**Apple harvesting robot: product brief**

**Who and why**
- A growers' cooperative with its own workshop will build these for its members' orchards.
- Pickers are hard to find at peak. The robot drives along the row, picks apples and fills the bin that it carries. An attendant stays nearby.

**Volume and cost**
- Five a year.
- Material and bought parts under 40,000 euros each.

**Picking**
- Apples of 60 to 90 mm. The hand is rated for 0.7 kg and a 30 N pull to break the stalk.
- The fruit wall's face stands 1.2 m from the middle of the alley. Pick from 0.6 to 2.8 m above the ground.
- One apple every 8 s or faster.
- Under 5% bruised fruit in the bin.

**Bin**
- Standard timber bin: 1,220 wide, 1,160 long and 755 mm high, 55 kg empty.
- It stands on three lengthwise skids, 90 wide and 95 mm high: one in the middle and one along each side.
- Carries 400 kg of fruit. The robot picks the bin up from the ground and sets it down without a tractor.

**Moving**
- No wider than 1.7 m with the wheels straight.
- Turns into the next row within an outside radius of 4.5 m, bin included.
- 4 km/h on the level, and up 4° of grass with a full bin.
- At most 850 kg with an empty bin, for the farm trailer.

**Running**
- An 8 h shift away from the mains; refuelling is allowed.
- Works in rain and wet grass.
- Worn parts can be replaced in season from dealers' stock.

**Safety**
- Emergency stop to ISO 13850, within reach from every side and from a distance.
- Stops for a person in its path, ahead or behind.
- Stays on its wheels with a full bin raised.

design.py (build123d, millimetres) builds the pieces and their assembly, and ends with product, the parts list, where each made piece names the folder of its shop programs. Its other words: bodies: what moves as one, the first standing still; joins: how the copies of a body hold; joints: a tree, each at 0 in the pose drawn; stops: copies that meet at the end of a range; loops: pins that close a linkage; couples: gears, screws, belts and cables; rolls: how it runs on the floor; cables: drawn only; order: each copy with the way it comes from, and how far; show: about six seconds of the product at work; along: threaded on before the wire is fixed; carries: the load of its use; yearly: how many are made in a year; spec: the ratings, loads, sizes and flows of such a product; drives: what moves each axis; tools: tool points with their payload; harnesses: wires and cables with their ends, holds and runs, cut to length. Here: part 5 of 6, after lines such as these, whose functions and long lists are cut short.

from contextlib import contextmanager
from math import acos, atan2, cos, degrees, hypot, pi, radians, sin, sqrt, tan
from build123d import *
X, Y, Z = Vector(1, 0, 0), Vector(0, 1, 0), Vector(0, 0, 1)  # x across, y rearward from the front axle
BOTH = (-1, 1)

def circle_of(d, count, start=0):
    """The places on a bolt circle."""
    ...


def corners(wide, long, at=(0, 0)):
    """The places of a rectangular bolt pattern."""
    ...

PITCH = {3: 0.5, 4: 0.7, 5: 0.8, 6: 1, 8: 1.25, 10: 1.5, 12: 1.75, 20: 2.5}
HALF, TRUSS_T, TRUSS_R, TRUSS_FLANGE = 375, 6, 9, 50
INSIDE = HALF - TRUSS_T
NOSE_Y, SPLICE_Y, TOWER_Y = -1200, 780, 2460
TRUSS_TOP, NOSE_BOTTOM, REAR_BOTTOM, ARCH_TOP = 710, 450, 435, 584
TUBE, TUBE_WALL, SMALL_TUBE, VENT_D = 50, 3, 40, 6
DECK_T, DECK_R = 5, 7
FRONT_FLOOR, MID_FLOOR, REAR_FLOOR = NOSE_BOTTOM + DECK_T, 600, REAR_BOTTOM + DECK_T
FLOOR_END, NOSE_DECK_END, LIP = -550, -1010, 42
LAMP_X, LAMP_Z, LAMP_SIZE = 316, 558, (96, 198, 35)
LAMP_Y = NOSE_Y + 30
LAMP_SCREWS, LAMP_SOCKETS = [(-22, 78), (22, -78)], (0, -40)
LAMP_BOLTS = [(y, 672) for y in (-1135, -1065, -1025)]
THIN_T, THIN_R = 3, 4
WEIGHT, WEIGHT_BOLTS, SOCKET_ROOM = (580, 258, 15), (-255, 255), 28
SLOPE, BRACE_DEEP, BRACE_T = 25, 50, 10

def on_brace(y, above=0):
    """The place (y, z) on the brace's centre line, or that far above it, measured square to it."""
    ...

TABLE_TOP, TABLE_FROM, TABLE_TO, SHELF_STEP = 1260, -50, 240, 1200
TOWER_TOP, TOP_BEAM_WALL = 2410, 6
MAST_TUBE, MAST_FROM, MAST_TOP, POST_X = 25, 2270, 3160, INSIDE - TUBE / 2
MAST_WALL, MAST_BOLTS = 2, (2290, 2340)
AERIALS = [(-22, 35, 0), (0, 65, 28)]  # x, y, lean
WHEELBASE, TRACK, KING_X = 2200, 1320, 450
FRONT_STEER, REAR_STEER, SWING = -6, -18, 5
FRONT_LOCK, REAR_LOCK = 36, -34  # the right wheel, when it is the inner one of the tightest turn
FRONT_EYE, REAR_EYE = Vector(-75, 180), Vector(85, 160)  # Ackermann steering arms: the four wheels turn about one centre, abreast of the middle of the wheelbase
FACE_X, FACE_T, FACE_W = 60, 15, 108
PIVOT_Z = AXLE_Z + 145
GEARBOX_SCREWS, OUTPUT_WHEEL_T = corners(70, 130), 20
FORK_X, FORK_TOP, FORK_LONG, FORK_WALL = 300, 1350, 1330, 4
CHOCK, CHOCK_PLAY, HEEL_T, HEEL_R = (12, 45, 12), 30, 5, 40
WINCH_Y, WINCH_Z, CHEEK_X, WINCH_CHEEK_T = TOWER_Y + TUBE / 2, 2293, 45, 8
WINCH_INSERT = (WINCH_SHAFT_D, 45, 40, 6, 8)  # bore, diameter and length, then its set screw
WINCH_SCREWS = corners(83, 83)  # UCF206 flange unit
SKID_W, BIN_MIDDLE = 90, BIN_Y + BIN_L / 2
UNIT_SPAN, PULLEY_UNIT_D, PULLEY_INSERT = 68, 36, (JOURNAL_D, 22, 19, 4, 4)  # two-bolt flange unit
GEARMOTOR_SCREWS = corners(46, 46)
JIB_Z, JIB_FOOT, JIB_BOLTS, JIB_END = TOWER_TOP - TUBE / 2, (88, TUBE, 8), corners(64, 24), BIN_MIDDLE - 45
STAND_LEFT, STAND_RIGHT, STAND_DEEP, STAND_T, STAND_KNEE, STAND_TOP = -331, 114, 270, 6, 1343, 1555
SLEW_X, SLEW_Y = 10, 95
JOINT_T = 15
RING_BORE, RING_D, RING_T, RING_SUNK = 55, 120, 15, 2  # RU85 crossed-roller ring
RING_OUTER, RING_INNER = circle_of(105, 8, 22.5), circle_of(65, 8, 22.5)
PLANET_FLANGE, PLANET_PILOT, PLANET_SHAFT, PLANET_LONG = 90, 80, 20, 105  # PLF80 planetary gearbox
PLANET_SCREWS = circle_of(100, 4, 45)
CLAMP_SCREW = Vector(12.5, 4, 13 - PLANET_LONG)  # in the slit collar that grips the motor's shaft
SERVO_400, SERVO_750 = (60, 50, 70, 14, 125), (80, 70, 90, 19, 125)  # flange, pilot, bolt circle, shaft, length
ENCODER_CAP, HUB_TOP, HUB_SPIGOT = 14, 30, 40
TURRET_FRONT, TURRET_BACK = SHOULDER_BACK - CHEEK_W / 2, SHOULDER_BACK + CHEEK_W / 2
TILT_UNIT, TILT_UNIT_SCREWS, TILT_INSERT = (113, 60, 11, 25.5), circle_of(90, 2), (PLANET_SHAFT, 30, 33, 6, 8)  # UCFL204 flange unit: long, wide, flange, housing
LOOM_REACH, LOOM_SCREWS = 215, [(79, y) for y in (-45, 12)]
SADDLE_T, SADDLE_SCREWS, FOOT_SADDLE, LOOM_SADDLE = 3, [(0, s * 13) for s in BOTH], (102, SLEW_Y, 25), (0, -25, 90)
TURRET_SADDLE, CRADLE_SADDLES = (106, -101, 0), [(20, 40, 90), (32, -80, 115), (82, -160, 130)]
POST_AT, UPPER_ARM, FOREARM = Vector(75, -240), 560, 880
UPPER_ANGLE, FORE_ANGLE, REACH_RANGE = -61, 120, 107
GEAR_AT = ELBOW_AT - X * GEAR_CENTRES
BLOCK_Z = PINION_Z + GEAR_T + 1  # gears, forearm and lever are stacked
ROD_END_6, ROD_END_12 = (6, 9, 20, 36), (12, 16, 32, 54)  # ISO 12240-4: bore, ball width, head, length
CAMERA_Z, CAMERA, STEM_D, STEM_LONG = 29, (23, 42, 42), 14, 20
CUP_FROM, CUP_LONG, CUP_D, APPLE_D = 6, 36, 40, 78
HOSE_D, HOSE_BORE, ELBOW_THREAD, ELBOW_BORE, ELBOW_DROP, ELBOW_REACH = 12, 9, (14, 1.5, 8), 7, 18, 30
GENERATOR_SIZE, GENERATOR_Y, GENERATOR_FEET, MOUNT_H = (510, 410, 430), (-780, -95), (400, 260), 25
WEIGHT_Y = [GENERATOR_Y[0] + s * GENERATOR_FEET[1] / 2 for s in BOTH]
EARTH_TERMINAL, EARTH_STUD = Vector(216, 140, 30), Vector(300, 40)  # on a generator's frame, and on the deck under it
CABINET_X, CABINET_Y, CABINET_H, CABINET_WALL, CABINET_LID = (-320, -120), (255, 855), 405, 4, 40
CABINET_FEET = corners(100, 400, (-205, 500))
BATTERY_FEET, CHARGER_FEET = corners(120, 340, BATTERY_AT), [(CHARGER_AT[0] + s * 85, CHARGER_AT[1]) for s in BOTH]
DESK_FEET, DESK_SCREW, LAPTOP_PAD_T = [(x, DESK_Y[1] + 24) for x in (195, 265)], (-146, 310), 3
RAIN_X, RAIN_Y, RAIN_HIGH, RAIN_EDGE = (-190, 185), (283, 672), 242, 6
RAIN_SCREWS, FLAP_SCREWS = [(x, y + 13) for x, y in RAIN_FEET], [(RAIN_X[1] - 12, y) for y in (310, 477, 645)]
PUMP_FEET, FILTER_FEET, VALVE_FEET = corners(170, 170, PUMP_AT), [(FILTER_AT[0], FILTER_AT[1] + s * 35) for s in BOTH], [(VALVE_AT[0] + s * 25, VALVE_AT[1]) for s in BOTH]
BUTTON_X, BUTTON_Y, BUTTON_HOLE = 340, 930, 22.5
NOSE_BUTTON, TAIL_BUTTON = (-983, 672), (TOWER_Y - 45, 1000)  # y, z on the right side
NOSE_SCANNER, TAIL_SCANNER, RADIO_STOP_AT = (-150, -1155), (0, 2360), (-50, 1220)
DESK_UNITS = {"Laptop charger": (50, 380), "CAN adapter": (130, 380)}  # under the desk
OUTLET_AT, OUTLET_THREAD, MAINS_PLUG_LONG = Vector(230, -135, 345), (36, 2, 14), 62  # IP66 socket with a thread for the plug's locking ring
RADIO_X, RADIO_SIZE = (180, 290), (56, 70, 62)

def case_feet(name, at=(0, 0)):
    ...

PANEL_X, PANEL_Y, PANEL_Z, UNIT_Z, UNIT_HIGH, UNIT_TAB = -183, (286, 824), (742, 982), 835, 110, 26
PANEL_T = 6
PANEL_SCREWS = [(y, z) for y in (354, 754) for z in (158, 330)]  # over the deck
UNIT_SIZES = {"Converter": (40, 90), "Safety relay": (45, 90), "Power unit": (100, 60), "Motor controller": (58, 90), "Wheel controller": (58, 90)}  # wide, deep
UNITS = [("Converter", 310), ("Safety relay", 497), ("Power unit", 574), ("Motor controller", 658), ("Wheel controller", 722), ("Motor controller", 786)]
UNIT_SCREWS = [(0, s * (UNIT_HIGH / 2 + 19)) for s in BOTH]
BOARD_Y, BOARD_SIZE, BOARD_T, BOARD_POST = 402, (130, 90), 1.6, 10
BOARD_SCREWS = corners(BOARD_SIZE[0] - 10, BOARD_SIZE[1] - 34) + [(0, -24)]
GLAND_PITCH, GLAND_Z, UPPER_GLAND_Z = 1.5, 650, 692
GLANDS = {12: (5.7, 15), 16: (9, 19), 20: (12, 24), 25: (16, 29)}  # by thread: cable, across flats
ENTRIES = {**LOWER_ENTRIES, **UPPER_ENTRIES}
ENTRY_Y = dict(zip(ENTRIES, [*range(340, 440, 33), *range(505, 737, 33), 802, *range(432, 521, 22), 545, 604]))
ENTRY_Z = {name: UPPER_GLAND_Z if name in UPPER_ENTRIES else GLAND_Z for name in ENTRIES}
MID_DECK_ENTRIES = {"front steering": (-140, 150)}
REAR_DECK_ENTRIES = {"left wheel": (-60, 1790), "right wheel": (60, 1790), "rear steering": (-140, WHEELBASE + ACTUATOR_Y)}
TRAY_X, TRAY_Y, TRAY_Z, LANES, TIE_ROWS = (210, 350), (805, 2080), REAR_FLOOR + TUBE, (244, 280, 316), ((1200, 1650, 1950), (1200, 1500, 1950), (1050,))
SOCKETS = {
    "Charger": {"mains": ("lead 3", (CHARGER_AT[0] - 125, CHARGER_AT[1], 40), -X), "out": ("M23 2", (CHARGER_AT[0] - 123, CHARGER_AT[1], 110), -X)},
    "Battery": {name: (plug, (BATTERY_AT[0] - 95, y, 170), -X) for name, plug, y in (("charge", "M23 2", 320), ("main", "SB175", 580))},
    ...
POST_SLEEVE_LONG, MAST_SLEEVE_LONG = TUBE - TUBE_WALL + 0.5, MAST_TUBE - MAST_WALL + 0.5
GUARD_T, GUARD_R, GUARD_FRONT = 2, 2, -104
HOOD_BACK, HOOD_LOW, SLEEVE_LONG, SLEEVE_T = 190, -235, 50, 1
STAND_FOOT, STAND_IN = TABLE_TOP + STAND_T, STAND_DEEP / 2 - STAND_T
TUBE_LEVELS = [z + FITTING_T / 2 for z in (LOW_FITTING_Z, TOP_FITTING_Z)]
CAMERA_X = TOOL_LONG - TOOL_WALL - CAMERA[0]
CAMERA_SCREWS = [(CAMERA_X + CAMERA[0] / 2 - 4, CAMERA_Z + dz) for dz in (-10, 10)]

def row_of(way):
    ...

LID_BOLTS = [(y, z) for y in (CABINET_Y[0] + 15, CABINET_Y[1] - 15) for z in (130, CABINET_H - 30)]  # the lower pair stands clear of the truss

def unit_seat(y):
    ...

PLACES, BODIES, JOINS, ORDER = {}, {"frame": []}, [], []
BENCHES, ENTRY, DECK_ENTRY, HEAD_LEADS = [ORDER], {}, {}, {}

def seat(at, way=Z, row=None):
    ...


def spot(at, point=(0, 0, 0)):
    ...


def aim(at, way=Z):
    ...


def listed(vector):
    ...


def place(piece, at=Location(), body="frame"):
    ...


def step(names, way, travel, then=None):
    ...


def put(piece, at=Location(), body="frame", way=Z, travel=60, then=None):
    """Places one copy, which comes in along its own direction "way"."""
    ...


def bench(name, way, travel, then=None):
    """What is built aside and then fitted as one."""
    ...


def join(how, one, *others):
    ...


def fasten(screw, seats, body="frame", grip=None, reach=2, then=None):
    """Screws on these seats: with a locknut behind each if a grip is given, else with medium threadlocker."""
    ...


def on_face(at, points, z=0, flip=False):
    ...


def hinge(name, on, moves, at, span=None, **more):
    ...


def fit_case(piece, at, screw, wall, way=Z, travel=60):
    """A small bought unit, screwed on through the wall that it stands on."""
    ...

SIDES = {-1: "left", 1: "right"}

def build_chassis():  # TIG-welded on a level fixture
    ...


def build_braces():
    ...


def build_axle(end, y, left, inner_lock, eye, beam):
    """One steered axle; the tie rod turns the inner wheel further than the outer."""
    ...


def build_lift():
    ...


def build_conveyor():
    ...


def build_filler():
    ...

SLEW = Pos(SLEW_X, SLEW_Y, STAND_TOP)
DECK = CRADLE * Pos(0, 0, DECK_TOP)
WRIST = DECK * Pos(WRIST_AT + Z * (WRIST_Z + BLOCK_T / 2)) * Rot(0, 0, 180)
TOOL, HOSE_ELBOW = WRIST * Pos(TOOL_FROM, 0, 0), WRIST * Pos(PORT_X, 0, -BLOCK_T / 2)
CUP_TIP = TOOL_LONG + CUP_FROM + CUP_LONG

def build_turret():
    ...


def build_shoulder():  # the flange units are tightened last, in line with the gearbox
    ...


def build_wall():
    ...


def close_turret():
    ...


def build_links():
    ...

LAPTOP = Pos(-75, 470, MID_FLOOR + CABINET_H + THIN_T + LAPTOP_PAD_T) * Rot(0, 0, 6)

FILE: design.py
def build_generators():
    for end, y, floor in zip(("Front", "Rear"), GENERATOR_Y, (FRONT_FLOOR, MID_FLOOR)):
        deck, feet, at = Pos(0, y, floor), corners(*GENERATOR_FEET), Pos(0, y, floor + MOUNT_H - 1)
        earth = deck * Pos(EARTH_STUD)  # a bolt from below, locked on a toothed washer; the lug lies between two nuts
        put("Earth stud", earth * seat(Z * -DECK_T, -Z), travel=30)
        put("Toothed washer", earth, travel=25)
        nut = put("Jam nut M6", earth * Pos(Z), travel=25)
        with bench(end.lower() + " generator", Z, 300):
            frame = step([place("Generator " + part, at) for part in ("frame", "engine", "tank", "shield")], Z, 60)[0]
            for foot in on_face(deck, feet):
                put("Generator mount", foot, way=-Z, travel=20)
        fasten("Bolt M8x16", on_face(deck, feet, -DECK_T, True))
        wire_earth(end, frame, nut)
        for terminal in (earth * Pos(Z * 4), at * Pos(EARTH_TERMINAL)):
            put("Locknut M6", terminal * Pos(Z), travel=17, then=Y * 25)
        put("Mains plug", at * seat(OUTLET_AT, X), travel=30)


def build_nose():
    for y, count, bolt in zip(WEIGHT_Y, (2, 3), ("Bolt M12x55", "Bolt M12x70")):
        for k in range(count):
            put("Front weight", Pos(0, y, NOSE_BOTTOM - k * WEIGHT[2]), way=-Z)
        fasten(bolt, [Pos(x, y, FRONT_FLOOR) for x in WEIGHT_BOLTS], grip=DECK_T + count * WEIGHT[2])
    fit_case("Scanner", seat((*NOSE_SCANNER, TRUSS_TOP - DECK_T), -Z, X), "Button screw M5x16", DECK_T, -Y, 220)


def build_equipment():
    mid, rear = Pos(0, 0, MID_FLOOR), Pos(0, 0, REAR_FLOOR)
    with bench("cabinet", Z, 200):
        build_cabinet(mid)
    fasten("Bolt M8x16", on_face(mid, CABINET_FEET, -DECK_T, True))
    for piece, at, feet, way in (("Battery", mid, BATTERY_FEET, -X), ("Charger", mid, CHARGER_FEET, -X), ("Vacuum pump", rear, PUMP_FEET, Z),
                                 ("Vacuum filter", rear, FILTER_FEET, Z), ("Vacuum valve", rear, VALVE_FEET, Z)):
        put(piece, at, way=way)
        fasten("Bolt M8x16", on_face(at, feet, -DECK_T, True))
    for deck, entries in ((mid, MID_DECK_ENTRIES), (rear, REAR_DECK_ENTRIES)):
        DECK_ENTRY.update({name: fit_gland(name, deck * Pos(at)) for name, at in entries.items()})
    buttons = [(Pos(s * BUTTON_X, BUTTON_Y, TRUSS_TOP), X * (-80 * s)) for s in BOTH] + [(seat((HALF, *NOSE_BUTTON), X), None), (seat((INSIDE, *TAIL_BUTTON), X), None)]
    for at, then in buttons:
        put("Stop button", at)
        put("Button nut", at * seat(Z * -TRUSS_T, -Z), then=then)
    for piece, at in (("Scanner", TAIL_SCANNER), ("Radio stop", RADIO_STOP_AT)):
        fit_case(piece, rear * Pos(at), "Button screw M5x16", DECK_T)
    with bench("desk", Z, 60):
        put("Laptop desk", mid)
        for piece, at in DESK_UNITS.items():
            fit_case(piece, mid * seat((*at, CABINET_H), -Z, -X), "Button screw M5x12", THIN_T)
    fasten("Bolt M8x20", on_face(mid, DESK_FEET, THIN_T), grip=THIN_T + DECK_T)
    fasten("Screw M6x16", on_face(mid, [DESK_SCREW], CABINET_H + THIN_T))
    join("glue", put("Laptop pad", LAPTOP), "Laptop desk-1", put("Laptop", LAPTOP))  # the pad's two halves peel apart


def fit_gland(name, at):
    gland = put(f"Gland M{ENTRIES[name]}", at, travel=12)
    return {"by": gland, "at": listed(spot(at, Z * 18)), "along": listed(aim(at))}


def build_cabinet(at):
    put("Cabinet", at)
    for name, y in ENTRY_Y.items():
        ENTRY[name] = fit_gland(name, seat((CABINET_X[1], y, ENTRY_Z[name]), X, Z))
    with bench("panel", -X, 160):
        put("Mounting plate")
        for name, y in UNITS:
            put(name, unit_seat(y).location)
            fasten("Screw M4x10", on_face(unit_seat(y).location, UNIT_SCREWS, 4))
        board = unit_seat(BOARD_Y).location
        for post in on_face(board, BOARD_SCREWS):
            put("Board spacer", post)
        put("Interface board", board * Pos(0, 0, BOARD_POST))
        fasten("Screw M3x16", on_face(board, BOARD_SCREWS, BOARD_POST + BOARD_T))
        wire_panel()
    fasten("Screw M6x20", [at * seat((PANEL_X, y, z), -X) for y, z in PANEL_SCREWS])


def cover_laptop():  # once its cables are plugged in
    desk = Pos(0, 0, MID_FLOOR + CABINET_H + THIN_T)
    with bench("laptop cover", Z, 240, Y * 375):
        put("Laptop cover", desk)
        put("Cover flap", desk, way=X)
        fasten("Button screw M5x12", on_face(desk, FLAP_SCREWS, RAIN_HIGH + SLEEVE_T), grip=SLEEVE_T + GUARD_T)
    ORDER[-1]["path"].append(listed(Z * 1300))  # it comes down between the arm's head and the upper shelf
    fasten("Button screw M5x12", on_face(desk, RAIN_SCREWS, GUARD_T), grip=GUARD_T + THIN_T)


def close_cabinet():
    at = Pos(0, 0, MID_FLOOR)
    put("Cabinet lid", at, way=-X, travel=2, then=(0, 40, CABINET_H + 10))
    fasten("Screw M6x30", [at * seat((CABINET_X[0] + 22, y, z), -X) for y, z in LID_BOLTS])


def build_lamps():
    for s, side in SIDES.items():
        with bench(side + " lamp", X * -s, 60, Y * 260):
            put(f"Lamp bracket {side}", Pos(s * INSIDE, 0, 0))
            put("Lamp", Pos(s * LAMP_X, LAMP_Y, LAMP_Z), way=-Y)
            fasten("Screw M5x45", [seat((s * LAMP_X + x, LAMP_Y - LAMP_SIZE[2] + 8, LAMP_Z + z), -Y) for x, z in LAMP_SCREWS], grip=LAMP_SIZE[2] - 8 + TRUSS_T)
        fasten("Bolt M8x25", [seat((s * HALF, y, z), X * s) for y, z in LAMP_BOLTS], grip=2 * TRUSS_T, reach=60, then=Y * 200)


MAST = Pos(HALF + MAST_TUBE / 2, WINCH_Y, MAST_TOP)


def build_mast():
    with bench("mast", Z, 150):
        join("weld", put("Mast", MAST * Pos(0, 0, MAST_FROM - MAST_TOP)), put("Aerial plate", MAST))
        for (x, y, lean), piece in zip(AERIALS, ("Upright aerial", "Leaning aerial")):
            put(piece, MAST * Pos(x, y, THIN_T))
            put("Jam nut M6", MAST * seat((x, y, 0), -Z), travel=10)
    for z in MAST_BOLTS:
        put("Mast sleeve", seat((HALF + MAST_WALL, WINCH_Y, z), X))
        put("Post sleeve", seat((INSIDE - TUBE_WALL, WINCH_Y, z), -X), then=Y * -120)
    head = HALF + MAST_WALL + MAST_SLEEVE_LONG
    fasten("Bolt M6x90", [seat((head, WINCH_Y, z), X) for z in MAST_BOLTS], grip=head - INSIDE + TUBE_WALL + POST_SLEEVE_LONG)
    for x, piece in zip(RADIO_X, ("Satellite receiver", "Router")):
        put(piece, Pos(x, WINCH_Y, TOWER_TOP))
        put("Screw M6x16", seat((x, WINCH_Y, TOWER_TOP - TOP_BEAM_WALL), -Z), travel=70)


# ---------------------------------------------------------------- wiring and hoses

HARNESSES = []
PAST_GLAND = {"fitted_in_place": True}  # the housing goes on once the cable is through its gland
# The free lengths of each harness, run by run
FREE = {
    "Converter feed": [290],
    "Lift feed": [235],
    "Wheels feed": [210],
    "Steering feed": [150],
    "Panel control": [130, 150, 185],
    "Contactor coils": [100],
    "Panel CAN": [195, 140, 120, 120],
    "Left lamp": [185, 145, 390, 415, 365, 231, 205],
    "Right lamp": [190, 401, 210],
    "Nose": [210, 185, 175, 225, 355, 301, 230, 340, 345, 135, 361, 205],
    "Front earth": [175],
    "Rear earth": [175],
    "Left motor": [195, 685, 451, 455, 610],
    "Right motor": [195, 665, 451, 380, 575],
    "Rear steering": [180, 710, 451, 310, 650, 215],
    "Left stop": [180, 260, 200, 275],
    "Right stop": [180, 230, 255, 335],
    "Valve": [185, 345, 420],
    "Front steering": [180, 345, 325, 375],
    "Pump hose": [195],
    "Filter hose": [310],
    "Laptop": [185, 380, 415, 150, 150],
    "Laptop power": [190],
    "Laptop data": [190],
    "Tail": [200, 230, 200, 250, 385, 160, 335, 351, 351, 250, 315],
    "Pump supply": [320, 331, 331, 331, 331, 545, 740],
    "Charger supply": [490, 410, 170],
    "Charge": [260],
    "Battery": [235, 195, 210, 139],
    "Tower": [180, 615, 140, 875, 170, 905, 185, 390, 595, 301, 451, 890, 331, 331, 331, 400, 360, 510, 355, 104, 371, 425],
    "Filler motor": [330],
    "Fill level": [180],
    "Receiver": [175],
    "Aerial 1": [125, 221, 221, 135],
    "Aerial 2": [140, 221, 221, 130],
    "Belt motor": [305],
    "Arm": [170, 305, 450, 805, 455, 331, 475, 460, 275, 185, 245, 310, 200, 720, 545, 625, 101, 495, 221, 221, 248, 290, 395, 161, 150],
    "Turret link": [200, 265],
    "Slew motor": [315],
    "Reach motor": [57.2, 480, 96, 270],
    "Tilt motor": [330],
}


def cable(kind, d, *cores, first=1):
    """A cable whose cores (net, colour, amps) go pin to pin."""
    return {"kind": kind, "d": d, **({"cores": [[net, str(k), str(k), colour, amps] for k, (net, colour, amps) in enumerate(cores, first)]} if cores else {})}


def phase_wires(name, mm2, amps, a, b):
    return [[f"{name}_{phase}", f"{a}.{k}", f"{b}.{k}", f"{mm2} mm2 flex {colour}", amps] for k, phase, colour in zip((1, 2, 3), "UVW", ("brown", "black", "grey"))]


def feedback_cable(name, *more):
    """Brake and encoder have a screened cable of their own beside the three phase wires."""
    signals = (("BRAKE", "red", 0.5), ("BRAKE_0V", "blue", 0.5), ("5V", "orange", 0.1), ("0V", "violet", 0.1), ("DATA_P", "white", 0.02), ("DATA_N", "green", 0.02), *more)
    return cable(f"{len(signals)}x0.25 screened robot cable, in twisted pairs", 6.5, *[(f"{name}_{net}", colour, load) for net, colour, load in signals], first=4)


def stop_cable(name):
    return cable("4x0.5 cable", THIN, *[(f"{name.upper()}_{net}", colour, 0.05) for net, colour in (("S11", "brown"), ("S12", "white"), ("S21", "blue"), ("S22", "black"))])


def sensor_cable(name, amps):
    return cable("4x0.5 cable", THIN, *[(f"{name}_{net}", colour, load) for net, colour, load in (("24V", "brown", amps), ("OUT1", "white", 0.02), ("0V", "blue", amps), ("OUT2", "black", 0.02))])


def motor_cable(name, amps):
    cores = (("A", "red", amps), ("B", "black", amps), ("5V", "orange", 0.02), ("SENSE", "white", 0.01), ("0V", "blue", 0.02))
    return cable("5x1 robot cable", 8, *[(f"{name}_{net}", colour, load) for net, colour, load in cores])


def pair(kind, d, plus, amps, minus="GND"):
    return cable(kind, d, (plus, "red", amps), (minus, "black", amps))


def mains(name, amps):
    return cable("3x1.5 cable", 7.1, (name + "_L", "brown", amps), (name + "_N", "blue", amps), ("PE", "green-yellow", 0))


HOSE, CAN = cable(f"blue PU hose {HOSE_D}x{HOSE_BORE}", HOSE_D), (("CAN_H", "yellow", 0.05), ("CAN_L", "green", 0.05))
THIN = GLANDS[12][0]
TERMINALS = {"ferrule 1": {}, "ferrule 2": {"pitch": 16}, "ferrule 9": {"pitch": 7.5}, "lead 3": {}, "lead 9": {}}


def place_of(copy):
    piece, number = copy.rsplit("-", 1)
    return PLACES[piece][int(number) - 1]


def port(copy, by, mouth, way, row=None):
    at = place_of(copy)
    return {"on": copy, "by": by, "at": listed(spot(at, mouth)), "out": listed(aim(at, way)), "row": listed(aim(at, row or row_of(way))), "keyed": "label"}


def plug(copy, socket):
    piece = copy.rsplit("-", 1)[0]
    end = port(copy, *SOCKETS[piece][socket])
    if end["by"] in TERMINALS:
        return {**end, **TERMINALS[end["by"]], "by": end["by"].split()[0]}
    return {**end, **(PAST_GLAND if piece in UNIT_SIZES else {})}


def header(ref):
    return {"board": "Interface board-1", "ref": ref, "keyed": "coding pin and label", **PAST_GLAND}


def tie(copy, at, along):
    return {"tie": copy, "at": listed(at), "along": listed(along)}


def body_of(copy):
    return next(body for body, names in BODIES.items() if copy in names)


def mount(host, at, up, along, d, then=None):
    """A tie mount stuck on a face, for a bundle d across that lies still."""
    return tie(join("glue", put("Tie mount", seat(at, up, along), body_of(host), Z, 20, then), host), Vector(at) + up * (5.3 + d / 2), along)


def saddle(host, face, where, d):
    """A tie saddle screwed to a face, for a bundle d across that moves."""
    at = face * Pos(where[:2]) * Rot(0, 0, where[2])
    copy = put("Tie saddle", at, body_of(host), Z, 12)
    fasten("Screw M4x8" if host.startswith(("Stand", "Loom")) else "Screw M4x12", on_face(at, SADDLE_SCREWS, SADDLE_T), body_of(host))
    return tie(copy, spot(at, Z * (SADDLE_T + 4.3 + d / 2)), aim(at, X))


def lashed(host, at, up, along, d):
    """A tie straight round a tube or bar and a bundle d across."""
    return tie(host, Vector(at) + up * (0.5 + d / 2), along)


def covered(cover, *way):
    return {"via": way, "cover": cover}


def harness(name, ends, runs, cables=(), wires=()):
    """Runs lead from ends (named) through holds (dictionaries) and along points."""
    holds, laid, lengths = {}, [], iter(FREE.get(name, ()))
    for run in runs:
        via, bare = [], isinstance(run, list)
        for item in run if bare else run["via"]:
            if isinstance(item, dict):
                key = next((key for key, hold in holds.items() if hold is item), f"hold {len(holds) + 1}")
                holds[key], item = item, key
            via += [item, None] if isinstance(item, str) else [listed(item)]
        via = [next(lengths, 0) if item is None else item for item in via[:-1]]
        laid.append(via if bare else {**run, "via": via})
    HARNESSES.append({"name": name, "after": BENCHES[-1][-1]["put"][0], "ends": ends, "holds": holds, "runs": laid, "wires": list(wires),
                      "cables": [{**kind, "from": a, "to": b} for kind, a, b in cables]})


def lead(name, kind, start, *way):
    harness(name, {"a": start, "b": way[-1]}, [["a", *way[:-1], "b"]], [(kind, "a", "b")])


def servo_lead(name, mm2, amps, start, *way):
    harness(name + " motor", {"a": start, "b": way[-1]}, [covered("braid", "a", *way[:-1], "b")], [(feedback_cable(name.upper()), "a", "b")], phase_wires(name.upper(), mm2, amps, "a", "b"))


def in_tray(lane, y, d, aside=0):
    return tie("Cable tray-1", (LANES[lane] + aside, y, TRAY_Z + THIN_T + 0.5 + d / 2), Y)


def on_mid_deck(x, y, d, along=Y):
    return mount("Mid deck-1", (x, y, MID_FLOOR), Z, along, d)


def on_rear_deck(x, y, d, along=Y):
    return mount("Rear deck-1", (x, y, REAR_FLOOR), Z, along, d)


def on_floor(x, y, d):
    return mount("Front floor-1", (x, y, FRONT_FLOOR), Z, Y, d)


def wire_earth(end, generator, nut):
    ends = {"generator": port(generator, "ring M6", EARTH_TERMINAL, X, Z), "chassis": port(nut, "ring M6", Z * 3, Y, Z)}
    harness(end + " earth", ends, [["generator", "chassis"]], wires=[["PE", "generator.1", "chassis.1", "4 mm2 flex green-yellow", 0]])


def wire_supply():
    cord = lambda k: port(f"Mains plug-{k}", "mould", Z * MAINS_PLUG_LONG, Z)
    lead("Pump supply", {**mains("PUMP", 5), "kind": "3x1.5 white cable"}, cord(1), (345, -916, 818), (362, -905, 780), (345, -850, 728),
         *[mount("Front truss right-1", (340, y, TRUSS_TOP), Z, Y, 7) for y in range(-720, 601, 330)], (312, 780, 690),
         in_tray(2, 1050, 7), (300, 1140, 540), (200, 1200, 740), (60, 1260, 935), plug("Vacuum pump-1", "mains"))
    lead("Charger supply", mains("CHARGER", 5), cord(2), (345, -200, 900), (349, -40, 745),
         mount("Front truss right-1", (349, 105, TRUSS_TOP), Z, Y, 7), (300, 232, 700), (190, 238, 635), on_mid_deck(70, 238, 7, X), (10, 200, 625), plug("Charger-1", "mains"))
    lead("Charge", pair("2x3 cable", 9, "BAT", 18), plug("Charger-1", "out"), (-35, 240, 740), plug("Battery-1", "charge"))
    poles = {"plus": ("BAT", 1, "red"), "minus": ("GND", 2, "black")}
    harness("Battery", {"battery": plug("Battery-1", "main"), **{pole: plug("Power unit-1", pole) for pole in poles}}, [["battery", ENTRY["battery " + pole], pole] for pole in poles],
            wires=[[net, f"battery.{pin}", pole + ".1", "50 mm2 flex " + colour, 84] for pole, (net, pin, colour) in poles.items()])


def wire_panel():
    top, x = UNIT_Z + 130, PANEL_X - 22
    feeds = (("converter", "Converter-1", 1.5, 5), ("lift", "Motor controller-2", 4, 18), ("wheels", "Wheel controller-1", 35, 71), ("steering", "Motor controller-1", 2.5, 8))
    for k, (name, unit, mm2, amps) in enumerate(feeds):
        ends = {"fuse": plug("Power unit-1", name), "load": plug(unit, "supply")}
        crest = (x - 12 * max(0, k - 1), sum(end["at"][1] for end in ends.values()) / 2, top - 8 * k)
        wires = [[net, f"fuse.{pin}", f"load.{pin}", f"{mm2} mm2 flex {colour}", amps] for pin, net, colour in ((1, "48V_" + name.upper(), "red"), (2, "GND", "black"))]
        harness(name.capitalize() + " feed", ends, [["fuse", crest, "load"]], wires=wires)
    ends = {"converter": plug("Converter-1", "out"), "board": header("J5"), "relay": plug("Safety relay-1", "supply")}
    wires = [["+24V", "converter.1", "board.1", "0.75 mm2 red", 4.8], ["GND", "converter.2", "board.2", "0.75 mm2 black", 4.8], ["RUN", "relay.3", "board.3", "0.5 mm2 white", 0.01],
             ["+24V", "converter.3", "relay.1", "0.75 mm2 red", 1.2], ["GND", "converter.4", "relay.2", "0.75 mm2 black", 1.2]]
    fork = mount("Mounting plate-1", (PANEL_X, 375, top), -X, Y, 5)
    harness("Panel control", ends, [["converter", fork], [fork, (x, 420, top - 30), "board"], [fork, "relay"]], wires=wires)
    coils = cable("4x0.5 cable", 5.6, ("K1", "brown", 0.2), ("K1_0V", "blue", 0.2), ("K2", "black", 0.2), ("K2_0V", "grey", 0.2))
    lead("Contactor coils", coils, plug("Safety relay-1", "coils"), (x - 40, 510, top - 25), plug("Power unit-1", "coils"))
    ends = {"board": header("J6"), "arm": plug("Power unit-1", "bus"), **{name: plug(unit, "bus") for name, unit, mm2, amps in feeds[:0:-1]}}
    links = list(zip(ends, list(ends)[1:]))
    runs = [covered("twisted", a, (x - out, y, top - 18), b) for (a, b), y, out in zip(links, (500, 616, 690, 754), (12, 50, 58, 58))]
    harness("Panel CAN", ends, runs, wires=[[net, f"{a}.{k}", f"{b}.{k}", "0.25 mm2 " + colour, amps] for a, b in links for k, (net, colour, amps) in enumerate(CAN, 1)])


def wire_lamps():
    kind, across = pair("2x0.75 cable", THIN, "+24V_OUT", 1.5, "LAMPS"), lambda x: mount("Front floor-1", (x, -1030, FRONT_FLOOR), Z, X, THIN)
    lead("Left lamp", kind, header("J1"), ENTRY["lamps"], on_mid_deck(-45, 235, THIN), (-200, 133, 606), on_mid_deck(-285, -20, THIN),
         mount("Cross member-4", (-285, -420, 635), -Z, Y, THIN), on_floor(-LAMP_X, -720, THIN), on_floor(-LAMP_X, -950, THIN), plug("Lamp-1", "supply"))
    lead("Right lamp", kind, plug("Lamp-1", "through"), across(-200), across(200), plug("Lamp-2", "supply"))


def wire_nose():
    first = mount("Cabinet-1", (CABINET_X[1], 300, 700), X, Y, 10, Y * -100)
    under_deck = lambda x, d: mount("Nose deck-1", (x, NOSE_DECK_END - 18, TRUSS_TOP - DECK_T), -Z, X, d, Y * 80)
    way = [first, (-150, 215, 640), on_mid_deck(-325, 100, 10), on_mid_deck(-325, -200, 10), mount("Cross member-4", (-325, -420, 635), -Z, Y, 10),
           mount("Front truss left-1", (-345, -740, TRUSS_TOP - TRUSS_T), -Z, Y, 10, X * 100), under_deck(-260, 10)]
    ends = {"ahead": plug("Safety relay-1", "ahead"), "nose": plug("Safety relay-1", "nose"), "scanner": plug("Scanner-1", "link"), "button": plug("Stop button-3", "contacts")}
    runs = [["ahead", ENTRY["nose scanner"], (-55, 390, 695), first], ["nose", ENTRY["nose stop"], (-40, 400, 695), first], covered("sleeve", *way), [way[-1], "scanner"],
            [way[-1], under_deck(100, THIN), "button"]]
    harness("Nose", ends, runs, [(sensor_cable("AHEAD", 0.25), "ahead", "scanner"), (stop_cable("nose"), "nose", "button")])


def wire_tail():
    first, fork = on_mid_deck(-20, 660, 10), on_rear_deck(-50, 960, 10)
    ends = {"behind": plug("Safety relay-1", "behind"), "radio": plug("Safety relay-1", "radio"), "scanner": plug("Scanner-2", "link"), "receiver": plug("Radio stop-1", "link")}
    runs = [["behind", ENTRY["tail scanner"], first], ["radio", ENTRY["radio stop"], first], covered("sleeve", first, (-10, 790, 600), fork), [fork, "receiver"],
            [fork, (-170, 1040, 446), *[on_rear_deck(-290, y, THIN) for y in (1150, 1500, 1850)], mount("Cross member-2", (-200, 2060, TRAY_Z), Z, X + Y, THIN), "scanner"]]
    harness("Tail", ends, runs, [(sensor_cable("BEHIND", 0.25), "behind", "scanner"), (sensor_cable("RADIO", 0.1), "radio", "receiver")])


def wire_laptop():
    wall, fork = mount("Cabinet-1", (CABINET_X[1], 520, 860), X, Y, THIN), mount("Laptop desk-1", (90, 610, MID_FLOOR + CABINET_H), -Z, Y, THIN)
    ends = {"board": header("J2"), "charger": plug("Laptop charger-1", "in"), "adapter": plug("CAN adapter-1", "in")}
    wires = [["+24V_PC", "board.1", "charger.1", "0.5 mm2 red", 2], ["GND", "board.2", "charger.3", "0.5 mm2 black", 2]]
    bus = cable("2x0.25 twisted-pair cable", 3.8, *CAN, first=3)
    runs = [covered("sleeve", "board", ENTRY["laptop"], (-15, 385, 720), (-80, 440, 840), wall, (0, 700, 940), fork), covered("sleeve", fork, "charger"), [fork, "adapter"]]
    harness("Laptop", ends, runs, [(bus, "board", "adapter")], wires)
    for name, unit, socket, x, amps in (("Laptop power", "Laptop charger-1", "USB-C", 40, 2.3), ("Laptop data", "CAN adapter-1", "USB-A", 120, 0.1)):
        lead(name, {"kind": "USB cable", "d": 4, "amps": amps}, plug(unit, "usb"), (x - 20, 225, 1005), port("Laptop-1", socket, (x, -170, 9), -Y, X))


def wire_chassis():
    out = CABINET_X[1] + 75
    for k, (s, side) in enumerate(SIDES.items(), 1):
        lead(side.capitalize() + " stop", stop_cable(side), plug("Safety relay-1", side), ENTRY[side + " stop"], on_mid_deck(out - 25 + 13 * s, 725, THIN),
             mount("Cross member-1", (s * 130 - 30, 828, TRAY_Z), Z, X, THIN), (s * 210, 850, 525 + 20 * s), (s * 310, 910, 565), plug(f"Stop button-{k}", "contacts"))
    valve = cable("4x0.5 cable", THIN, ("+24V_OUT", "brown", 0.3), ("VALVE", "white", 0.3), ("GND", "blue", 0.02), ("VACUUM", "black", 0.01))
    lead("Valve", valve, header("J4"), ENTRY["valve"], on_mid_deck(out + 20, 725, THIN), (-60, 920, 570), plug("Vacuum valve-1", "coil"))
    lead("Front steering", motor_cable("FRONT", 4), plug("Motor controller-1", "a"), ENTRY["front steering"], (-40, 590, 700),
         mount("Cabinet-1", (CABINET_X[1], 380, 740), X, Y, 8, Y * 560), (-125, 190, 720), DECK_ENTRY["front steering"], (-130, 145, 400), {**plug("Actuator body-1", "motor"), **PAST_GLAND})
    lead("Pump hose", HOSE, plug("Vacuum pump-1", "in"), plug("Vacuum filter-1", "out"))
    lead("Filter hose", HOSE, plug("Vacuum filter-1", "in"), plug("Vacuum valve-1", "pump"))


def wire_rear_axle():  # the three leads share the ties of one lane
    lane = lambda d, aside: [in_tray(0, y, d, aside) for y in TIE_ROWS[0][:2]]
    for (s, side), channel in zip(SIDES.items(), "ab"):
        name = side + " wheel"
        x, y = REAR_DECK_ENTRIES[name]
        servo_lead(side.capitalize(), 10, 36, plug("Wheel controller-1", channel), ENTRY[name], (60, ENTRY_Y[name] + 130, GLAND_Z), *lane(16, 8 * s),
                   (x + 110, y + 10, 570), DECK_ENTRY[name], (s * 200, 1800, 300), plug(f"Wheel motor-{(3 + s) // 2}", "motor"))
    name = "rear steering"
    x, y = REAR_DECK_ENTRIES[name]
    lead("Rear steering", motor_cable("REAR", 4), plug("Motor controller-1", "b"), ENTRY[name], (60, ENTRY_Y[name] + 130, GLAND_Z), *lane(8, -20),
         in_tray(0, TIE_ROWS[0][2], 8), (200, 2090, 535), (x + 90, y - 90, 550), DECK_ENTRY[name], {**plug("Actuator body-2", "motor"), **PAST_GLAND})


def wire_tower():
    tray = [in_tray(1, y, 19) for y in (1200, 1500, 1950)]
    post = [mount("Tower post-2", (POST_X, TOWER_Y, z), -Y, Z, 18) for z in range(960, 1951, 330)]
    beam, jib = mount("Top beam-1", (230, TOWER_Y, TOWER_TOP - TUBE / 2), -Y, X, 8), mount("Jib-1", (0, 2600, JIB_Z + SMALL_TUBE / 2), Z, Y, 8)
    board = {**header("J3"), "after": "Laptop-1"}  # this lead is plugged in with its neighbours, and lies coiled until the tower is ready
    ends = {"winch drive": plug("Motor controller-2", "b"), "fuse": plug("Power unit-1", "tower"), "board": board, "relay": plug("Safety relay-1", "tail"),
            "winch": plug("Winch gearmotor-1", "motor"), "driver": plug("Tower driver-1", "supply"), "router": plug("Router-1", "supply"), "button": plug("Stop button-4", "contacts")}
    runs = [covered("braid", "winch drive", ENTRY["winch"], (40, 930, 600), tray[0]), ["fuse", ENTRY["tower"], (50, 640, 690), (130, 860, 680), tray[0]],
            ["relay", ENTRY["tail stop"], (70, 620, 680), (150, 850, 680), tray[0]], ["board", ENTRY["router"], on_mid_deck(10, 725, 6), tray[0]],
            covered("sleeve", *tray, (280, 2300, 530), (280, 2420, 610), (285, 2440, 720), *post), covered("braid", post[-1], (330, 2330, 2120), "winch"),
            [post[0], (310, 2442, 1090), (220, 2420, 1060), "button"], [post[-1], (320, 2440, 2320), beam, (110, 2440, 2415), (20, 2500, 2425), jib, "driver"],
            [post[-1], mount("Tower post-2", (POST_X, TOWER_Y, 2320), -Y, Z, 6), (345, 2440, 2420), (345, 2510, 2480), (325, 2620, 2450), "router"]]
    bus = cable("4x1 screened cable, in twisted pairs", 8.5, ("48V_TOWER", "red", 2.5), ("GND", "black", 2.5), *CAN)
    winch = feedback_cable("WINCH", ("LIMIT", "yellow", 0.01))  # both limit switches, in series from the 5 V core
    harness("Tower", ends, runs, [(winch, "winch drive", "winch"), (bus, "fuse", "driver"), (stop_cable("tail"), "relay", "button"),
                                  (pair("2x0.75 cable", THIN, "+24V_OUT", 0.3), "board", "router")], phase_wires("WINCH", 4, 18, "winch drive", "winch"))
    lead("Filler motor", motor_cable("FILLER", 1), plug("Tower driver-1", "filler"), (15, 3020, 2490), (30, 3095, 2580), plug("Filler gearmotor-1", "motor"))
    lead("Fill level", sensor_cable("LEVEL", 0.05), plug("Tower driver-1", "level"), (150, 2780, 2405), plug("Level sensor-1", "link"))
    lead("Receiver", {"kind": "USB cable", "d": 4, "amps": 0.2}, plug("Router-1", "data"), (235, WINCH_Y - 125, TOWER_TOP + 25), plug("Satellite receiver-1", "data"))
    for k, aerial in enumerate(("Upright aerial-1", "Leaning aerial-1")):
        ties = [tie("Mast-1", (HALF - 2, WINCH_Y + 8 * k - 4, z + 20 * k), Z) for z in (2580, 2800, 3020)]
        lead(f"Aerial {k + 1}", cable("coax", 2.8), plug("Router-1", f"aerial {k + 1}"), *ties, port(aerial, "SMA", Z * -10, -Z))


def plug_in_head():
    """The near drive's leads are plugged in before the cover goes on, and lie coiled until the arm is ready."""
    hold = saddle("Loom arm-1", SLEW * Pos(0, 0, HUB_TOP + JOINT_T + DECK_T), TURRET_SADDLE, 12)
    early = {"hold": hold, **{name: plug("Head driver-1", name) for name in SOCKETS["Head driver"]}}
    HEAD_LEADS.update({name: {**item, "after": BENCHES[-1][-1]["put"][0]} for name, item in early.items()})

def wire_arm():
    link = lambda point, angle: DECK * Pos(point) * Rot(0, 0, angle)
    upper, fore, slope = link(POST_AT, UPPER_ANGLE), link(GEAR_AT, FORE_ANGLE), Y.rotate(Axis.X, SLOPE)
    deck = on_mid_deck(105, 734, 8)
    low, high = [lashed("Mid post-2", (INSIDE - SMALL_TUBE, SPLICE_Y, z), -X, Z, 22) for z in (900, 1230)]
    brace = lashed("Lower brace-2", (HALF, *on_brace(480, 12)), -X, slope, 20)
    table = [mount("Shelf bracket right-1", (HALF - DECK_T, 70, TABLE_TOP - 36), -X, Y, 20), mount("Shelf-1", (225, TABLE_FROM - 16, TABLE_TOP - 28), -Y, X, 20)]
    sill = mount("Stand side-1", (92, SLEW_Y - STAND_DEEP / 2, 1335), -Y, X, 20)
    foot = saddle("Stand foot-1", Pos(0, 0, STAND_FOOT), FOOT_SADDLE, 19)
    cradle = [saddle("Cradle deck-1", DECK, where, d) for where, d in zip(CRADLE_SADDLES, (16, 12, 12))]
    swing = saddle("Loom arm-1", SLEW * Pos(LOOM_REACH, 0, HUB_TOP + JOINT_T) * Plane.YZ.location, LOOM_SADDLE, 19)
    uppers = [tie("Upper tube-1", spot(upper, (x, -20, TUBE_LEVELS[0])), aim(upper, X)) for x in (260, 360)]
    fores = [tie("Forearm tube-1", spot(fore, (x, 0, BLOCK_Z - 4)), aim(fore, X)) for x in (200, 420, 640)]
    lance = [tie("Tool tube-1", spot(WRIST, (x, 15, 0)), aim(WRIST, X)) for x in (130, 290)]
    ends = {"supply": plug("Power unit-1", "arm"), "valve": plug("Vacuum valve-1", "cup"), "laptop": port("Laptop-1", "USB-A", (120, 170, 9), Y, X),
            "slew in": plug("Servo driver-1", "upper"), "slew out": plug("Servo driver-1", "lower"), "turret": HEAD_LEADS["upper"],
            "tool": port("Hose elbow-1", "fitting", (-ELBOW_REACH, 0, -ELBOW_DROP), -X), "camera": port("Tool camera-1", "USB-C", (CAMERA_X, 0, CAMERA_Z), -X, Y)}
    runs = [["supply", ENTRY["arm"], deck, (135, 810, 645), (250, 830, 735), low], ["valve", (100, 900, 680), low],
            ["laptop", (200, 780, 1070), high],
            covered("sleeve", low, high, (312, 750, 1350), (330, 660, 1410), brace, (356, 250, 1232), table[0], (350, -60, 1215), (305, -102, 1222), table[1], (160, -80, 1285), sill),
            [sill, (15, -5, 1328), (-15, 52, 1296), "slew in"], covered("sleeve", sill, (-15, 20, 1325), foot), ["slew out", foot],
            [foot, (240, 200, 1300), (250, 310, 1370), (240, 190, 1430), swing, (190, 200, 1790), cradle[0], spot(DECK, (-10, -260, 45)), uppers[0]],
            covered("braid", *uppers, spot(upper, (520, -55, 70)), *fores),
            [swing, (190, 65, 1638), "turret"], [fores[-1], "tool"], [fores[-1], spot(WRIST, (20, 45, 10)), *lance, "camera"]]
    bus = cable("2x2.5 + 2x0.25 screened robot cable", 9, ("48V_ARM", "red", 13), ("GND", "black", 13), *[(net, colour + " 0.25 mm2", amps) for net, colour, amps in CAN])
    # The camera's 6 m cable has redrivers in its plugs, and its AWG20 supply pair loses 0.2 V
    harness("Arm", ends, runs, [(bus, "supply", "slew in"), (bus, "slew out", "turret"),
                                (HOSE, "valve", "tool"), ({"kind": "active USB 3 robot cable", "d": 5.5, "amps": 0.5}, "laptop", "camera")])
    skirt = mount("Turret cover-1", (SLEW_X + TURRET_BACK + GUARD_T, SLEW_Y + 90, 1618), X, Y, 9)
    lead("Turret link", bus, HEAD_LEADS["lower"], skirt, plug("Head driver-2", "lower"))
    servo_lead("Slew", 1.5, 10, plug("Servo driver-1", "motor"), (-35, 140, 1295), (-81, 185, 1335), (-132, 145, 1360), plug("Servo 400 W-1", "motor"))
    angled = {**plug("Servo 750 W-2", "motor"), "row": listed(Y), "exit": listed(aim(DECK))}
    servo_lead("Reach", 2.5, 17, HEAD_LEADS["motor"], HEAD_LEADS["hold"], (235, 30, 1700), (175, 90, 1780), *cradle[1:], angled)
    servo_lead("Tilt", 2.5, 17, plug("Head driver-2", "motor"), (220, 450, 1640), plug("Servo 750 W-1", "motor"))


# ---------------------------------------------------------------- the machine, in the order it is built

build_chassis()
build_lamps()
build_nose()
build_equipment()
wire_lamps()
wire_nose()
build_generators()
hinge("axle swing", "frame", "front axle", seat((0, 0, PIVOT_Z), Y), (-SWING, SWING), holds_by="load")  # the ground sets it
build_axle("front", 0, FRONT_STEER, FRONT_LOCK, FRONT_EYE, "front axle")
build_axle("rear", WHEELBASE, REAR_STEER, REAR_LOCK, REAR_EYE, "frame")
wire_rear_axle()
wire_chassis()
wire_laptop()
wire_tail()
wire_supply()
build_braces()
build_lift()
build_mast()
join("rests", put("Bin", Pos(0, BIN_MIDDLE, FORK_TOP), "carriage", Z, CHOCK[2] + 4, Y * FORK_LONG), "Fork-1", "Fork-2")  # in use it is changed with the forks down
build_filler()
wire_tower()
build_conveyor()
build_turret()
build_wall()
plug_in_head()
close_turret()
build_shoulder()
build_links()
wire_arm()
cover_laptop()
close_cabinet()
put("Apple", TOOL * Pos(CUP_TIP + sqrt(APPLE_D**2 - CUP_D**2) / 2, 0, 0), "tool", X)


# ---------------------------------------------------------------- parts list

SHEET, ALLOY, STEEL, CARBON, TOUGH = "aluminium 5052-H32", "aluminium 6061-T6", "structural steel S355", "steel C45", "alloy steel 42CrMo4"
BRIGHT, BLACK, SILVER, ZINC = "aluminium", "black paint", "#b9bbbd paint", "zinc steel"
GENERATOR = "open-frame petrol inverter generator 230 V 3.5 kVA, with IP66 outlet, 15 A breaker and 30 mA earth-leakage trip"
WHEEL = "alloy wheel 16 x 6.5, 5 x 114.3, with tyre 205/60 R16"
ACTUATOR = "lead screw linear actuator 48 V 4 A (8 A at 4 kN), 40 mm/s, 160 stroke, with position sensor and end switches"
WHEEL_DRIVE = "brushless geared motor 48 V 1.5 kW 4.8 N m 36 A, hypoid gearbox 75:1, with brake, encoder and 3 m leads"
WINCH_DRIVE = "brushless worm-geared motor 48 V 750 W 1500 rpm, 200:1, with brake, absolute encoder and two geared limit switches"
BELT_DRIVE = "worm-geared motor 48 V 40 W 4400 rpm, 80:1, with Hall sensor"
FILLER_DRIVE = "worm-geared motor 48 V 30 W 3000 rpm, 300:1, with Hall sensor"
PLANETARY_400, PLANETARY_750 = "planetary gearbox PLF80 50:1, 14 input", "planetary gearbox PLF80 50:1, 19 input"
MOTOR_400, MOTOR_750 = [f"servo motor 48 V {size}, spring brake, batteryless multi-turn absolute encoder" for size in ("400 W 1.27 N m", "750 W 2.4 N m")]
CABINET_BOX = "polyester enclosure 600 x 400 x 200, IP65, drilled to order"


def made(name, material, finish):
    return {name: {"folder": name.lower().replace(" ", "_"), "material": material, "finish": finish}}


def bought(what, finish=None, grams=None, **more):
    return {"bought": what, **({"finish": finish, "grams": grams} if finish else {}), **more}


def thread(d, start, end, male=False, pitch=None):
    return {"male": male, "d": d, "pitch": pitch or PITCH[d], "from": list(start), "to": list(end)}


def tapped(d, points, start, end):
    return [thread(d, (x, y, start), (x, y, end)) for x, y in points]


def insert_threads(bore, d, long, screw, screw_long):
    return [thread(screw, (-d / 2, 0, long - screw / 2 - 1), (-bore / 2, 0, long - screw / 2 - 1))]


def planetary_threads(servo):
    return tapped(6, PLANET_SCREWS, 0, -12) + tapped(5, circle_of(servo[2], 4, 45), -PLANET_LONG, 14 - PLANET_LONG)


def cased(name, what, finish, grams):
    return {name: bought(what, finish, grams, threads=tapped(5, case_feet(name), 0, 13))}


def cabinet_threads():
    rim, back, post = CABINET_X[0] + CABINET_LID, CABINET_X[1], PANEL_X + PANEL_T
    entries = [thread(d, *[(x, ENTRY_Y[name], ENTRY_Z[name] - MID_FLOOR) for x in (back, back - CABINET_WALL)], pitch=GLAND_PITCH) for name, d in ENTRIES.items()]
    screws = [thread(6, (rim, *at), (rim + 20, *at)) for at in LID_BOLTS] + [thread(6, (post, *at), (post + 16, *at)) for at in PANEL_SCREWS]
    return tapped(8, CABINET_FEET, 0, 16) + tapped(6, [DESK_SCREW], CABINET_H, CABINET_H - 16) + screws + entries


PIECES = {
    **made("Front floor", SHEET, BRIGHT),
    **made("Front truss left", SHEET, BRIGHT),
    **made("Front truss right", SHEET, BRIGHT),
    **made("Nose deck", SHEET, BRIGHT),
    **made("Cable tray", SHEET, BRIGHT),
    **made("Loom arm", SHEET, BRIGHT),
    **made("Splice gusset", SHEET, BRIGHT),
    **made("Tower gusset", SHEET, BRIGHT),
    **made("Shelf bracket left", SHEET, BRIGHT),
    **made("Shelf bracket right", SHEET, BRIGHT),
    **made("Shelf", SHEET, BRIGHT),
    **made("Lamp bracket left", SHEET, BRIGHT),
    **made("Lamp bracket right", SHEET, BRIGHT),
    **made("Aerial plate", SHEET, BRIGHT),
    **made("Winch cheek", SHEET, BRIGHT),
    **made("Conveyor side", SHEET, BRIGHT),
    **made("Slider bed", SHEET, BRIGHT),
    **made("Stand side", SHEET, BRIGHT),
    **made("Stand cover", SHEET, BRIGHT),
    **made("Laptop desk", SHEET, BRIGHT),
    **made("Laptop cover", SHEET, BRIGHT),
    **made("Cover flap", "fabric", "white fabric"),
    **made("Rear truss left", SHEET, BRIGHT),
    **made("Rear truss right", SHEET, BRIGHT),
    **made("Mid deck", SHEET, BRIGHT),
    **made("Rear deck", SHEET, BRIGHT),
    **made("Mounting plate", SHEET, BRIGHT),
    **made("Interface board", "FR4", "green plastic"),
    **made("Stand foot", SHEET, BRIGHT),
    **made("Driver plate", SHEET, BRIGHT),
    **made("Bulkhead", ALLOY, BRIGHT),
    **made("Lower brace", ALLOY, BRIGHT),
    **made("Upper brace", ALLOY, BRIGHT),
    **made("Foot guard left", SHEET, BLACK),
    **made("Foot guard right", SHEET, BLACK),
    **made("Outlet hood left", SHEET, BLACK),
    **made("Outlet hood right", SHEET, BLACK),
    **made("Axle stop", ALLOY, BRIGHT),
    **made("Tower post", ALLOY, BRIGHT),
    **made("Cross member", ALLOY, BRIGHT),
    **made("Top beam", ALLOY, BRIGHT),
    **made("Mid post", ALLOY, BRIGHT),
    **made("Mast", ALLOY, BRIGHT),
    **made("Tower diagonal", ALLOY, BRIGHT),
    **made("Cross brace", ALLOY, BRIGHT),
    **made("Axle plate", STEEL, SILVER),
    **made("Axle web", STEEL, SILVER),
    **made("Forked web", STEEL, SILVER),
    **made("Rail lug", STEEL, SILVER),
    **made("Carriage apron", STEEL, SILVER),
    **made("Strap lug", STEEL, SILVER),
    **made("Fork chock", STEEL, SILVER),
    **made("Pivot lug", STEEL, SILVER),
    **made("Knuckle ear", STEEL, SILVER),
    **made("Actuator lug", STEEL, SILVER),
    **made("Knuckle plate", STEEL, SILVER),
    **made("Lift rail", STEEL, SILVER),
    **made("Carriage upright", STEEL, SILVER),
    **made("Fork", STEEL, SILVER),
    **made("Timber block", "pine", "pine"),
    **made("Tie rod", STEEL, ZINC),
    **made("Upper rod", STEEL, BLACK),
    **made("Forearm rod", STEEL, BLACK),
    **made("Kingpin", TOUGH, ZINC),
    **made("Bush", "phosphor bronze", "bronze"),
    **made("Hub housing", CARBON, ZINC),
    **made("Wheel hub", CARBON, ZINC),
    **made("Front shaft", TOUGH, "steel"),
    **made("Rear shaft", TOUGH, "steel"),
    **made("Roller pin", TOUGH, ZINC),
    **made("Roller sleeve", CARBON, ZINC),
    **made("Winch drum", CARBON, ZINC),
    **made("Winch shaft", TOUGH, "steel"),
    **made("Rail sleeve", CARBON, ZINC),
    **made("Post sleeve", CARBON, ZINC),
    **made("Mast sleeve", CARBON, ZINC),
    **made("Strap sleeve", CARBON, ZINC),
    **made("Idler pulley", ALLOY, BRIGHT),
    **made("Drive pulley", ALLOY, BRIGHT),
    **made("Conveyor spacer", ALLOY, BRIGHT),
    **made("Slew plate", ALLOY, BRIGHT),
    **made("Turret plate", ALLOY, BRIGHT),
    **made("Cradle deck", ALLOY, BRIGHT),
    **made("Turret cheek", ALLOY, BRIGHT),
    **made("Cradle ear", ALLOY, BRIGHT),
    **made("Slew hub", CARBON, ZINC),
    **made("Trunnion", TOUGH, ZINC),
    **made("Shoulder post", "aluminium 7075-T6", BRIGHT),
    **made("Elbow fitting", ALLOY, BRIGHT),
    **made("Level lever", ALLOY, BLACK),
    **made("Elbow link", ALLOY, BRIGHT),
    **made("Forearm block", ALLOY, BLACK),
    **made("Wrist block", ALLOY, BRIGHT),
    **made("Pinion shaft", TOUGH, "blackened steel"),
    **made("Forearm gear", TOUGH, "blackened steel"),
    **made("Elbow pin", TOUGH, ZINC),
    **made("Wrist pin", TOUGH, ZINC),
    **made("Link spacer", ALLOY, BRIGHT),
    **made("Block spacer", ALLOY, BRIGHT),
    **made("Lever spacer", ALLOY, BRIGHT),
    **made("Rod spacer", ALLOY, BRIGHT),
    **made("Rod anchor", ALLOY, BLACK),
    **made("Tool housing", "PA12", "grey plastic"),
    **made("Tool lid", "PA12", "grey plastic"),
    **made("Nip guard", "PA12", "black plastic"),
    **made("Suction cup", "silicone", "#e8e4dc rubber"),
    **made("Skirt", "rubber EPDM", "black rubber"),
    **made("Catch pad", "rubber EPDM", "black rubber"),
    **made("Fall sleeve", "fabric", "white fabric"),
    **made("Tool tube", ALLOY, BRIGHT),
    **made("Front weight", "mild steel S235", BLACK),
    **made("Pivot rib", ALLOY, BRIGHT),
    **made("Button tab", SHEET, BRIGHT),
    **made("Front steering arm", STEEL, SILVER),
    **made("Rear steering arm", STEEL, SILVER),
    **made("Rear tie rod", STEEL, ZINC),
    **made("Cone spacer", CARBON, "steel"),
    **made("Fork heel", STEEL, SILVER),
    **made("Bin guide", STEEL, SILVER),
    **made("Jack block", ALLOY, BRIGHT),
    **made("Jib", ALLOY, BRIGHT),
    **made("Jib foot", SHEET, BRIGHT),
    **made("Filler plate", SHEET, BRIGHT),
    **made("Cascade post", ALLOY, BRIGHT),
    **made("Cascade side", SHEET, BRIGHT),
    **made("Cascade step", SHEET, BRIGHT),
    **made("Chute", SHEET, BRIGHT),
    **made("Chute pad", "foam", "grey foam"),
    **made("Step pad", "foam", "grey foam"),
    **made("Filler shaft", TOUGH, ZINC),
    **made("Spreader spindle", ALLOY, BRIGHT),
    **made("Spreader", SHEET, BRIGHT),
    **made("Spreader pad", "foam", "grey foam"),
    **made("Elbow block", ALLOY, BRIGHT),
    **made("Motor plate", ALLOY, BRIGHT),
    **made("Turret cover", SHEET, BRIGHT),
    **made("Turret hood", SHEET, BRIGHT),
    **made("Hood gusset", SHEET, BRIGHT),
    **made("Tilt shaft", TOUGH, "steel"),
    **made("Drive hub", TOUGH, "blackened steel"),
    "Buffer": bought("rubber tube-end buffer 50 x 50", "black rubber", 70, material="rubber"),
    "Taper cone": bought("taper-roller bearing 32007 35x62x18", "steel", 150),
    "Taper cup": bought("taper-roller bearing 32007 35x62x18", "steel", 75),
    "Hub seal": bought("shaft seal 45x62x8 NBR", "black rubber", 20, material="rubber NBR"),
    "Rim": bought(WHEEL, "black paint", 7500, material="aluminium A356"),
    "Tyre": bought(WHEEL, "#574a41 rubber", 8500, material="rubber NR"),
    "Rod end M6": bought("rod end SA6 ISO 12240-4", "blackened steel", 11, threads=[thread(6, (0.6 * ROD_END_6[2], 0, 0), (ROD_END_6[3], 0, 0), True)]),
    "Rod end ball M6": bought("rod end SA6 ISO 12240-4", "steel", 6),
    "Rod end M12": bought("rod end SA12 ISO 12240-4", "blackened steel", 70, threads=[thread(12, (0.6 * ROD_END_12[2], 0, 0), (ROD_END_12[3], 0, 0), True)]),
    "Rod end ball M12": bought("rod end SA12 ISO 12240-4", "steel", 22),
    "Actuator body": bought(ACTUATOR, "dark grey paint", 2900),
    "Actuator rod": bought(ACTUATOR, "chrome", 600),
    "Actuator ball": bought(ACTUATOR, "steel", 22),
    "Wheel gearbox": bought(WHEEL_DRIVE, "#1f4f8f paint", 7000, threads=[thread(8, (FACE_X, y, z), (FACE_X - 12, y, z)) for y, z in GEARBOX_SCREWS]),
    "Wheel gearbox output": bought(WHEEL_DRIVE, "steel", 1300),
    "Wheel motor": bought(WHEEL_DRIVE, "chrome", 6500),
    "Roller inner ring": bought("sealed ball bearing 6204-2RS 20x47x14", "steel", 40),
    "Roller outer ring": bought("sealed ball bearing 6204-2RS 20x47x14", "steel", 70),
    "Strap roll": bought("polyester webbing tape 48 x 2.5, 40 kN, with a sewn eye at each end, wound", "#f26a1b fabric", 200, material="fabric", flexible=True),
    "Winch bearing": bought("flange bearing unit UCF206", "dark grey paint", 800),
    "Winch bearing insert": bought("flange bearing unit UCF206", "steel", 300, threads=insert_threads(*WINCH_INSERT)),
    "Winch gearmotor": bought(WINCH_DRIVE, "aluminium", 9500, threads=tapped(10, WINCH_SCREWS, 0, 16)),
    "Winch gearmotor output": bought(WINCH_DRIVE, "steel", 1500),
    "Bin": bought("grower's timber fruit bin 1220 x 1160", "#d9ab88 paint", 55000, material="pine", prop=True),
    "Belt": bought("cleated PU conveyor belt 100 mm", "white plastic", 1700, material="TPU"),
    "Pulley bearing": bought("two-bolt flange bearing unit 15 mm", "zinc steel", 60),
    "Pulley bearing insert": bought("two-bolt flange bearing unit 15 mm", "steel", 35, threads=insert_threads(*PULLEY_INSERT)),
    "Belt gearmotor": bought(BELT_DRIVE, "light grey paint", 1000, threads=tapped(5, GEARMOTOR_SCREWS, 0, 10)),
    "Belt gearmotor output": bought(BELT_DRIVE, "steel", 280),
    "Ring outer": bought("crossed-roller bearing RU85 55x120x15, sealed", "steel", 680),
    "Ring inner": bought("crossed-roller bearing RU85 55x120x15, sealed", "steel", 320, threads=tapped(5, RING_INNER, RING_T, 0)),
    "Gearbox 400 W": bought(PLANETARY_400, "dark grey paint", 1900, threads=planetary_threads(SERVO_400)),
    "Planet carrier 400 W": bought(PLANETARY_400, "steel", 650),
    "Sun shaft 400 W": bought(PLANETARY_400, "steel", 200, threads=[thread(3, CLAMP_SCREW - Y * 4.75, CLAMP_SCREW - Y * 15)]),
    "Servo 400 W": bought(MOTOR_400, "black paint", 1400),
    "Rotor 400 W": bought(MOTOR_400, "steel", 300),
    "Gearbox 750 W": bought(PLANETARY_750, "aluminium", 1900, threads=planetary_threads(SERVO_750)),
    "Planet carrier 750 W": bought(PLANETARY_750, "steel", 650),
    "Sun shaft 750 W": bought(PLANETARY_750, "steel", 200, threads=[thread(3, CLAMP_SCREW - Y * 4.75, CLAMP_SCREW - Y * 15)]),
    "Servo 750 W": bought(MOTOR_750, "black paint", 2300),
    "Rotor 750 W": bought(MOTOR_750, "steel", 700),
    "Tilt bearing": bought("flange bearing unit UCFL204", "#16284a paint", 340),
    "Tilt bearing insert": bought("flange bearing unit UCFL204", "steel", 100, threads=insert_threads(*TILT_INSERT)),
    "Link bearing outer": bought("sealed ball bearing 6903-2RS 17x30x7", "steel", 11),
    "Link bearing inner": bought("sealed ball bearing 6903-2RS 17x30x7", "steel", 7),
    "Upper tube": bought("carbon-fibre torque tube 22 x 16, 70% wound at 45 degrees, cut to length", "black plastic", 154),
    "Forearm tube": bought("carbon-fibre torque tube 24 x 18, 70% wound at 45 degrees, cut to length", "black plastic", 253),
    "Shim": bought("shim ring 17 x 21 x 1", "steel", 1),
    "Cross pin": bought("slotted roll pin ISO 8752 5 x 28", "blackened steel", 3),
    "Drum pin": bought("ISO2338 10x70"),
    "Cup clip": bought("stainless one-ear hose clip 19.8 x 7", "steel", 3),
    "Tool camera": bought("stereo depth camera 42 x 42 x 23, USB 5 V 2 W", "aluminium", 60, threads=[thread(3, (x, -21, z), (x, -15, z)) for x, z in CAMERA_SCREWS]),
    "Apple": bought("apple", "#d9402e plastic", 190, prop=True),
    "Servo driver": bought("servo drive 48 V 20 A, 60 A peak, CANopen, with brake output", "grey paint", 550),
    "Head driver": bought("through-wall servo drive 48 V 20 A, 60 A peak, CANopen, with brake output", "light grey paint", 600),
    "Generator frame": bought(GENERATOR, "black paint", 6000, threads=tapped(8, corners(*GENERATOR_FEET), 1, 20) + [thread(6, EARTH_TERMINAL, EARTH_TERMINAL + Z * 10, True)]),
    "Generator engine": bought(GENERATOR, "#3a3a3c paint", 21000, threads=[thread(OUTLET_THREAD[0], OUTLET_AT, OUTLET_AT + X * OUTLET_THREAD[2], True, OUTLET_THREAD[1])]),
    "Generator tank": bought(GENERATOR, "#1668c8 paint", 4500),
    "Generator shield": bought(GENERATOR, "aluminium", 200),
    "Generator mount": bought("anti-vibration bobbin mount 40 x 25, M8 male and female", "black rubber", 75, threads=[thread(8, (0, 0, 0), (0, 0, 13)), thread(8, Z * MOUNT_H, Z * (MOUNT_H + 16), True)]),
    "Earth stud": bought("ISO4017 M6x20"),
    "Laptop pad": bought("self-adhesive hook-and-loop pad 100 x 200", "black plastic", 20),
    "Flange bolt M10x65": bought("hexagon flange bolt DIN 6921 M10 x 65", "zinc steel", 52, threads=[thread(10, (0, 0, -39), (0, 0, -65), True)]),
    "Lamp": bought("LED work lamp 24 V 18 W, with loop-through socket", "#e6ebf5 plastic", 380),
    "Battery": bought("LiFePO4 battery 48 V 50 Ah, IP65, with 100 A BMS, thermistor, main switch, 100 A main fuse and 20 A charge fuse", "black plastic", 22000, threads=tapped(8, BATTERY_FEET, 0, 16)),
    "Charger": bought("battery charger 230 V to 48 V 18 A, IP65", "aluminium", 3200, threads=tapped(8, CHARGER_FEET, 0, 16)),
    "Vacuum pump": bought("vacuum pump 230 V 1100 W, 60 kPa, with relief valve and thermal cut-out, on a 25 l receiver", "#2b2d33 plastic", 16000, threads=tapped(8, PUMP_FEET, 0, 16)),
    "Vacuum filter": bought("vacuum filter with water trap", "#a81c28 paint", 1300, threads=tapped(8, FILTER_FEET, 0, 16)),
    "Vacuum valve": bought("3/2 vacuum and release valve, 10 mm bore, 24 V 6 W with pressure switch", "aluminium", 600, threads=tapped(8, VALVE_FEET, 0, 16)),
    "Cabinet": bought(CABINET_BOX, "#dfe2e0 plastic", 4200, threads=cabinet_threads()),
    "Cabinet lid": bought(CABINET_BOX, "#dfe2e0 plastic", 1700),
    "Laptop": bought("laptop, the vision computer, USB-C 20 V 45 W", "grey plastic", 2000),
    "Router": bought("cellular and Wi-Fi router 24 V 6 W", "light grey plastic", 220, threads=tapped(6, [(0, 0)], 0, 14)),
    "Satellite receiver": bought("GNSS receiver with aerial, 5 V 1 W", "light grey plastic", 200, threads=tapped(6, [(0, 0)], 0, 14)),
    "Upright aerial": bought("hinged whip aerial on a bulkhead mount, upright", "black plastic", 25, threads=[thread(6, (0, 0, 0), (0, 0, -10), True)]),
    "Leaning aerial": bought("hinged whip aerial on a bulkhead mount, leaning", "black plastic", 25, threads=[thread(6, (0, 0, 0), (0, 0, -10), True)]),
